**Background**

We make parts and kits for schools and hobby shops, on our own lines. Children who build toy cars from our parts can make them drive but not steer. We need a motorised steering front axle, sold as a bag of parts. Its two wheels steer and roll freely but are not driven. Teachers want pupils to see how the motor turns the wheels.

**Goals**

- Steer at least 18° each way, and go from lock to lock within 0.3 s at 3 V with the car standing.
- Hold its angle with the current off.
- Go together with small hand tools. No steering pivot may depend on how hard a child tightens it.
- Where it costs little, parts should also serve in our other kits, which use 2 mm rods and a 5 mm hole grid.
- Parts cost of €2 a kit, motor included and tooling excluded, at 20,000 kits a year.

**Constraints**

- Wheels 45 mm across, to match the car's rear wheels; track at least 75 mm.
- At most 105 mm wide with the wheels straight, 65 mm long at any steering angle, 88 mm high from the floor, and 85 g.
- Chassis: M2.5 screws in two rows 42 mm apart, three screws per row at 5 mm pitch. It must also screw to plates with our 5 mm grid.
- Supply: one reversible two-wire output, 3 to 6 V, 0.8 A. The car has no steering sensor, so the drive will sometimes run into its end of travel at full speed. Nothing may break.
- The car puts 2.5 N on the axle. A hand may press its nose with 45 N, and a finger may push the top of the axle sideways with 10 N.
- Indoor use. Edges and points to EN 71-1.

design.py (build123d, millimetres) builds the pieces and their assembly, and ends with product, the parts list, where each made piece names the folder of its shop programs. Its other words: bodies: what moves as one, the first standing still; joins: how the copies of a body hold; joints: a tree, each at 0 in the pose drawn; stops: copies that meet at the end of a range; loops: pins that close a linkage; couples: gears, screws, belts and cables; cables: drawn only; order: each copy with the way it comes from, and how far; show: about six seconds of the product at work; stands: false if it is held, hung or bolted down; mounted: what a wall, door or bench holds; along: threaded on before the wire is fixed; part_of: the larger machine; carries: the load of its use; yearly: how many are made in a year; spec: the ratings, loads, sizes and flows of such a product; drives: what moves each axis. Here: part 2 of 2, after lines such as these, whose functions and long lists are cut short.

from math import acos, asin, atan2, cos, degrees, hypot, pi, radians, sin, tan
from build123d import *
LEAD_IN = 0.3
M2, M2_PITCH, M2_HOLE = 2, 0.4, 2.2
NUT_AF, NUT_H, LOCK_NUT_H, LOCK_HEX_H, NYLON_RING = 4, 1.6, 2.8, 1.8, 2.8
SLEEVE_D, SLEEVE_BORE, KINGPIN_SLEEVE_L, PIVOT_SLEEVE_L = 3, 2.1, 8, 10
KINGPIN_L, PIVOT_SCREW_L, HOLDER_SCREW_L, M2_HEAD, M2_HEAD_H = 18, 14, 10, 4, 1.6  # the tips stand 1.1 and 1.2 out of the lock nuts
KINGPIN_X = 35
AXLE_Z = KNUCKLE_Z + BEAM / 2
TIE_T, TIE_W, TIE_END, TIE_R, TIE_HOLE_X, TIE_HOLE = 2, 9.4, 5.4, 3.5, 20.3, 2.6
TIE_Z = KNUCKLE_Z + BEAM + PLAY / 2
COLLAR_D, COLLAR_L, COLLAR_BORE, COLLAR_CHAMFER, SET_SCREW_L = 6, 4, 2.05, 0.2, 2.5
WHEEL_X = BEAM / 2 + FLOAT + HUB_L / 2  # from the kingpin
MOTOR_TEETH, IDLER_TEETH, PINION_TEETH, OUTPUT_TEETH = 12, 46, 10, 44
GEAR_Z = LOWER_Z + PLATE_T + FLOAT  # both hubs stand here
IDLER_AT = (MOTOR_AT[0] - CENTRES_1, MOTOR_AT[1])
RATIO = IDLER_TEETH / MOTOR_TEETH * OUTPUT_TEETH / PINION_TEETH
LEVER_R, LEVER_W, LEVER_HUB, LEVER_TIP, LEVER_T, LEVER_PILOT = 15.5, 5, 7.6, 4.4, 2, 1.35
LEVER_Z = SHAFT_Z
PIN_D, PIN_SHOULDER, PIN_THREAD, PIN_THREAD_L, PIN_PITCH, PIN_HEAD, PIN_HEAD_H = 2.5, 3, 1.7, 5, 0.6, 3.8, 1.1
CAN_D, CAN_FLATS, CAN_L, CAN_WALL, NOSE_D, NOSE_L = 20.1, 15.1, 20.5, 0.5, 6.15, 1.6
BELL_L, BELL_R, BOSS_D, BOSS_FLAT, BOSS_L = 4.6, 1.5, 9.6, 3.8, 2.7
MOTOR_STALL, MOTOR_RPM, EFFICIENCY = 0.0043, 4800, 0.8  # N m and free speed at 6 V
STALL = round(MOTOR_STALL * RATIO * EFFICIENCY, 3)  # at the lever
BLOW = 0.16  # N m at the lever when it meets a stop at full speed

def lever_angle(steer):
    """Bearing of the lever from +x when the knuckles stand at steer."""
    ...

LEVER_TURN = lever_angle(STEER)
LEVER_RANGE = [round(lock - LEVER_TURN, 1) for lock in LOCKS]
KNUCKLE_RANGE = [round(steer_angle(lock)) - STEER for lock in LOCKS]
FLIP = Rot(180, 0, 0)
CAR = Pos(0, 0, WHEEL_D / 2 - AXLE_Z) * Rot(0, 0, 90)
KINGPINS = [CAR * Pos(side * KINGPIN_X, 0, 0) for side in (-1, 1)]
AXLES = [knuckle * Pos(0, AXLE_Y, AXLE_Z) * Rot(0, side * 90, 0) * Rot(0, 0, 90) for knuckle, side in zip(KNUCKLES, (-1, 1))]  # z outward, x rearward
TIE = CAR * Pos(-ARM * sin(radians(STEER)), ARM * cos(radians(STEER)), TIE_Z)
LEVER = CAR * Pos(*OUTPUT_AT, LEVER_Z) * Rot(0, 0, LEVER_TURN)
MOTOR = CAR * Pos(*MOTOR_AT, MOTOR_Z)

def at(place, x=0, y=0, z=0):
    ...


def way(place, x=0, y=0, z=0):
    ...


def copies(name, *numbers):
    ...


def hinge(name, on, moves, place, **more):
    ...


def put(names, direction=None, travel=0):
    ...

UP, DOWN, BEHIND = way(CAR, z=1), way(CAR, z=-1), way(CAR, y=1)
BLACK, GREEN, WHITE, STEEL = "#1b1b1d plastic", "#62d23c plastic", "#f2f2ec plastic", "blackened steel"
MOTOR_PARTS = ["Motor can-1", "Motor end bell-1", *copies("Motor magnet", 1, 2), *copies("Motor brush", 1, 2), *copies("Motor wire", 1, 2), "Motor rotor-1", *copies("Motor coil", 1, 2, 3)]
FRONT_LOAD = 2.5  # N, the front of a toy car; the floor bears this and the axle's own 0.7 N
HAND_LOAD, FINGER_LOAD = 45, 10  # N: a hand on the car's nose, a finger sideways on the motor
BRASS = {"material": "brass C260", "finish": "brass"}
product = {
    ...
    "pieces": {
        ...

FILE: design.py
        "Kingpin screw": {"bought": f"ISO7045 M2x{KINGPIN_L}", "finish": STEEL},
        "Pivot screw": {"bought": f"ISO7045 M2x{PIVOT_SCREW_L}", "finish": STEEL},
        "Holder screw": {"bought": f"ISO7045 M2x{HOLDER_SCREW_L}", "finish": STEEL},
        "Kingpin sleeve": {"bought": f"round spacer for M2, {SLEEVE_D} x {SLEEVE_BORE} x {KINGPIN_SLEEVE_L}", **BRASS, "grams": 0.25},
        "Pivot sleeve": {"bought": f"round spacer for M2, {SLEEVE_D} x {SLEEVE_BORE} x {PIVOT_SLEEVE_L}", **BRASS, "grams": 0.3},
        "Lever pin": {"bought": "cross-recessed shoulder screw for plastics, plain shoulder 2.5 x 3, thread 1.7 x 5", "material": "bolt steel 23MnB4", "finish": STEEL, "grams": 0.25,
                      "threads": [{"male": True, "d": PIN_THREAD, "pitch": -PIN_PITCH, "from": [0, 0, -PIN_SHOULDER], "to": [0, 0, -PIN_SHOULDER - PIN_THREAD_L]}]},
        "Set screw": {"bought": f"ISO4026 M2x{SET_SCREW_L}", "finish": "nickel"},
        "Lock nut": {"bought": "nylon-insert lock nut M2, DIN 985 type, 4 across flats, 2.8 high", "material": "cold-heading steel C10C", "finish": STEEL, "grams": 0.18,
                     "threads": [{"male": False, "d": M2, "pitch": M2_PITCH, "from": [0, 0, 0], "to": [0, 0, LOCK_NUT_H - LEAD_IN]}]},
        "Holder nut": {"bought": "ISO4032 M2", "finish": STEEL},
        "Thrust washer": {"bought": "plain washer M2, small series, 2.2 x 4.5 x 0.3 (DIN 433)", "material": "steel DC01", "finish": STEEL, "grams": 0.03},
    },
    "bodies": {
        "frame": ["Base-1"],
        "rotor": ["Motor rotor-1", *copies("Motor coil", 1, 2, 3), "Motor pinion-1"],
        "idler": ["Compound gear-1"],
        "lever": ["Output shaft-1", "Output gear-1", "Lever-1", "Lever pin-1", "Stop buffer-1"],
        # A pivot's screw, sleeve and nut are one tight stack, which turns with the knuckle or with the tie bar
        "right knuckle": ["Knuckle-1", "Pivot screw-1", "Pivot sleeve-1", "Lock nut-3"],
        "left knuckle": ["Knuckle-2", "Pivot screw-2", "Pivot sleeve-2", "Lock nut-4"],
        "tie bar": ["Tie bar-1"],
        "right wheel": ["Wheel-1", "Stub axle-1", "Collar-1", "Set screw-1"],
        "left wheel": ["Wheel-2", "Stub axle-2", "Collar-2", "Set screw-2"],
    },
    "joins": [
        ["Motor can-1", "Motor holder-1", "press"],
        ["Motor pinion-1", "Motor rotor-1", "press"],
        ["Output gear-1", "Output shaft-1", "press"],
        ["Lever-1", "Output shaft-1", "press"],
        ["Stop buffer-1", "Lever-1", "press"],
        *[[f"Shaft cap-{n}", "Idler shaft-1", "press"] for n in (1, 2)],
        *[[f"Wheel-{n}", f"Stub axle-{n}", "press"] for n in (1, 2)],
    ],
    "joints": [
        hinge("steer", "frame", "lever", LEVER, range=LEVER_RANGE),
        hinge("idler", "frame", "idler", CAR * Pos(*IDLER_AT, GEAR_Z)),
        hinge("motor", "frame", "rotor", MOTOR),
        hinge("right kingpin", "frame", "right knuckle", KINGPINS[0] * Pos(0, 0, AXLE_Z), range=KNUCKLE_RANGE),
        hinge("left kingpin", "frame", "left knuckle", KINGPINS[1] * Pos(0, 0, AXLE_Z), range=KNUCKLE_RANGE),
        hinge("tie pivot", "right knuckle", "tie bar", TIE * Pos(-KINGPIN_X, 0, 0), range=[-a for a in KNUCKLE_RANGE[::-1]]),
        hinge("right wheel", "right knuckle", "right wheel", AXLES[0] * FLIP),
        hinge("left wheel", "left knuckle", "left wheel", AXLES[1]),
    ],
    "loops": [
        {"between": ["tie bar", "left knuckle"], "at": at(TIE, KINGPIN_X), "axis": UP},
        {"between": ["tie bar", "lever"], "type": "slot", "at": at(LEVER, LEVER_R, 0, TIE_Z + TIE_T / 2 - LEVER_Z), "axis": UP, "along": BEHIND},
    ],
    "couples": [
        {"follows": "idler", "drive": "steer", "ratio": -OUTPUT_TEETH / PINION_TEETH, "between": ["Compound gear-1", "Output gear-1"]},
        {"follows": "motor", "drive": "idler", "ratio": -IDLER_TEETH / MOTOR_TEETH, "between": ["Motor pinion-1", "Compound gear-1"]},
    ],
    "stops": [{"joint": "steer", "at": end, "between": ["Stop buffer-1", "Lower plate-1"]} for end in LEVER_RANGE],
    # Stalled at 6 V the lever gives 58 mN m, at 3 V half of it. The linkage doubles that: 33 to 1 from the motor to the kingpins.
    # The ranges end where the buffer touches a lug. At full speed it takes the rotor's 14 mJ in 1.4 mm: the wheels swing 4 degrees
    # further for a moment, with all parts clear, and the output teeth see 27 MPa. Pin, tie bar and kingpins carry none of that blow.
    "drives": [{"joint": "steer", "by": ["Motor can-1", "Motor rotor-1"], "rated": round(STALL / 4, 3), "peak": STALL, "speed": round(0.75 * 6 * MOTOR_RPM / RATIO), "brake": False}],
    # One rail: 3 to 6 V, 0.46 A stalled, from the car's H-bridge (0.8 A) to the motor's two wires; the car's power switch is the stop.
    "cables": [],
    "order": [
        put(["Base-1"]),
        put(copies("Kingpin screw", 1, 2), DOWN, 20),
        put(copies("Thrust washer", 1, 2), UP, 20),
        put(copies("Kingpin sleeve", 1, 2), UP, 20),
        put(copies("Knuckle", 1, 2), UP, 20),
        put(copies("Thrust washer", 3, 4), UP, 10),
        put(copies("Lock nut", 1, 2), UP, 10),
        *[step for n, a in enumerate(AXLES, 1) for step in (
            {"group": f"wheel {n}", "steps": [put([f"Wheel-{n}"]), put([f"Stub axle-{n}"], way(a, z=-1), 12)]},
            put([f"@wheel {n}"], way(a, z=1), 30),
            put([f"Collar-{n}"], way(a, z=-1), 17),
            put([f"Set screw-{n}"], way(a, x=1), 6),
        )],
        {"group": "output", "steps": [put(["Output shaft-1"]), put(["Output gear-1"], UP, 25)]},
        {"group": "lever", "steps": [put(["Lever-1"]), put(["Stop buffer-1"], UP, 10)]},
        # The motor is pressed into its holder on the bench, and gets its pinion there; the deck is then laid on by hand, with the mesh in view.
        {"group": "motor", "steps": [put(MOTOR_PARTS)]},
        {"group": "holder", "steps": [put(["Motor holder-1"]), put(["@motor"], UP, 35), put(["Motor pinion-1"], DOWN, 10)]},
        {"group": "deck", "steps": [
            put(["Gearbox plate-1"]),
            put(["@holder"], UP, 12),
            put(copies("Holder screw", 1, 2), DOWN, 14),
            put(copies("Holder nut", 1, 2), UP, 32),
        ]},
        {"group": "gearbox", "steps": [
            put(["Lower plate-1"]),
            put(copies("Low screw", 1, 2), DOWN, 20),
            put(["Stud post-1"], DOWN, 10),
            put(copies("Spacer", 1, 2, 3), UP, 10),
            put(["@output"], UP, 25),
            put(["@lever"], DOWN, 20),
            {"group": "idler shaft", "steps": [put(["Idler shaft-1"]), put(["Shaft cap-2"], DOWN, 12)]},
            put(["@idler shaft"], DOWN, 40),
            put(["Compound gear-1"], UP, 25),
            put(["@deck"], UP, 18),
            put(copies("Plate screw", 1, 2, 3), UP, 40),
            put(["Shaft cap-1"], UP, 32),
        ]},
        put(["@gearbox"], UP, 35),
        put(["Post screw-1", *copies("Leg screw", 1, 2)], DOWN, 12),
        put(["Tie bar-1"], BEHIND, 20),
        *[step for n in (1, 2) for step in (
            {"group": f"pivot {n}", "steps": [put([f"Pivot screw-{n}"]), put([f"Pivot sleeve-{n}"], UP, 16)]},
            put([f"@pivot {n}"], DOWN, 18),
        )],
        put(copies("Lock nut", 3, 4), UP, 10),
        put(["Lever pin-1"], UP, 25),
    ],
    "show": [
        {"move": {"steer": round(lever_angle(0) - LEVER_TURN, 1), "left wheel": 180, "right wheel": 180}, "seconds": 1.2},
        {"move": {"steer": LEVER_RANGE[1], "left wheel": 380, "right wheel": 440}, "seconds": 1.4},
        {"move": {"steer": LEVER_RANGE[0], "left wheel": 800, "right wheel": 800}, "seconds": 2.2},
        {"move": {"steer": 0, "left wheel": 1080, "right wheel": 1020}, "seconds": 1.4},
    ],
    "carries": [{"on": ["Base-1"], "newtons": FRONT_LOAD}],
    "spec": {
        "grams": 74, "volts": 6, "watts": 2.8, "use": "toy",
        "loads": [{"joint": "steer", "newton_metres": BLOW},
                  {"on": "Motor end bell-1", "newtons": FINGER_LOAD, "way": way(CAR, x=1), "at": at(MOTOR, z=CAN_L + BELL_L / 2)},
                  *[{"on": f"Wheel-{n}", "newtons": HAND_LOAD / 2, "way": UP, "at": at(a, z=WHEEL_X)} for n, a in enumerate(AXLES, 1)]],
        "work": [{"drive": "steer", "by": "motor", "out": "right kingpin", "travel": 40, "newtons": 15, "rated": 1000 * STALL}],
    },
}
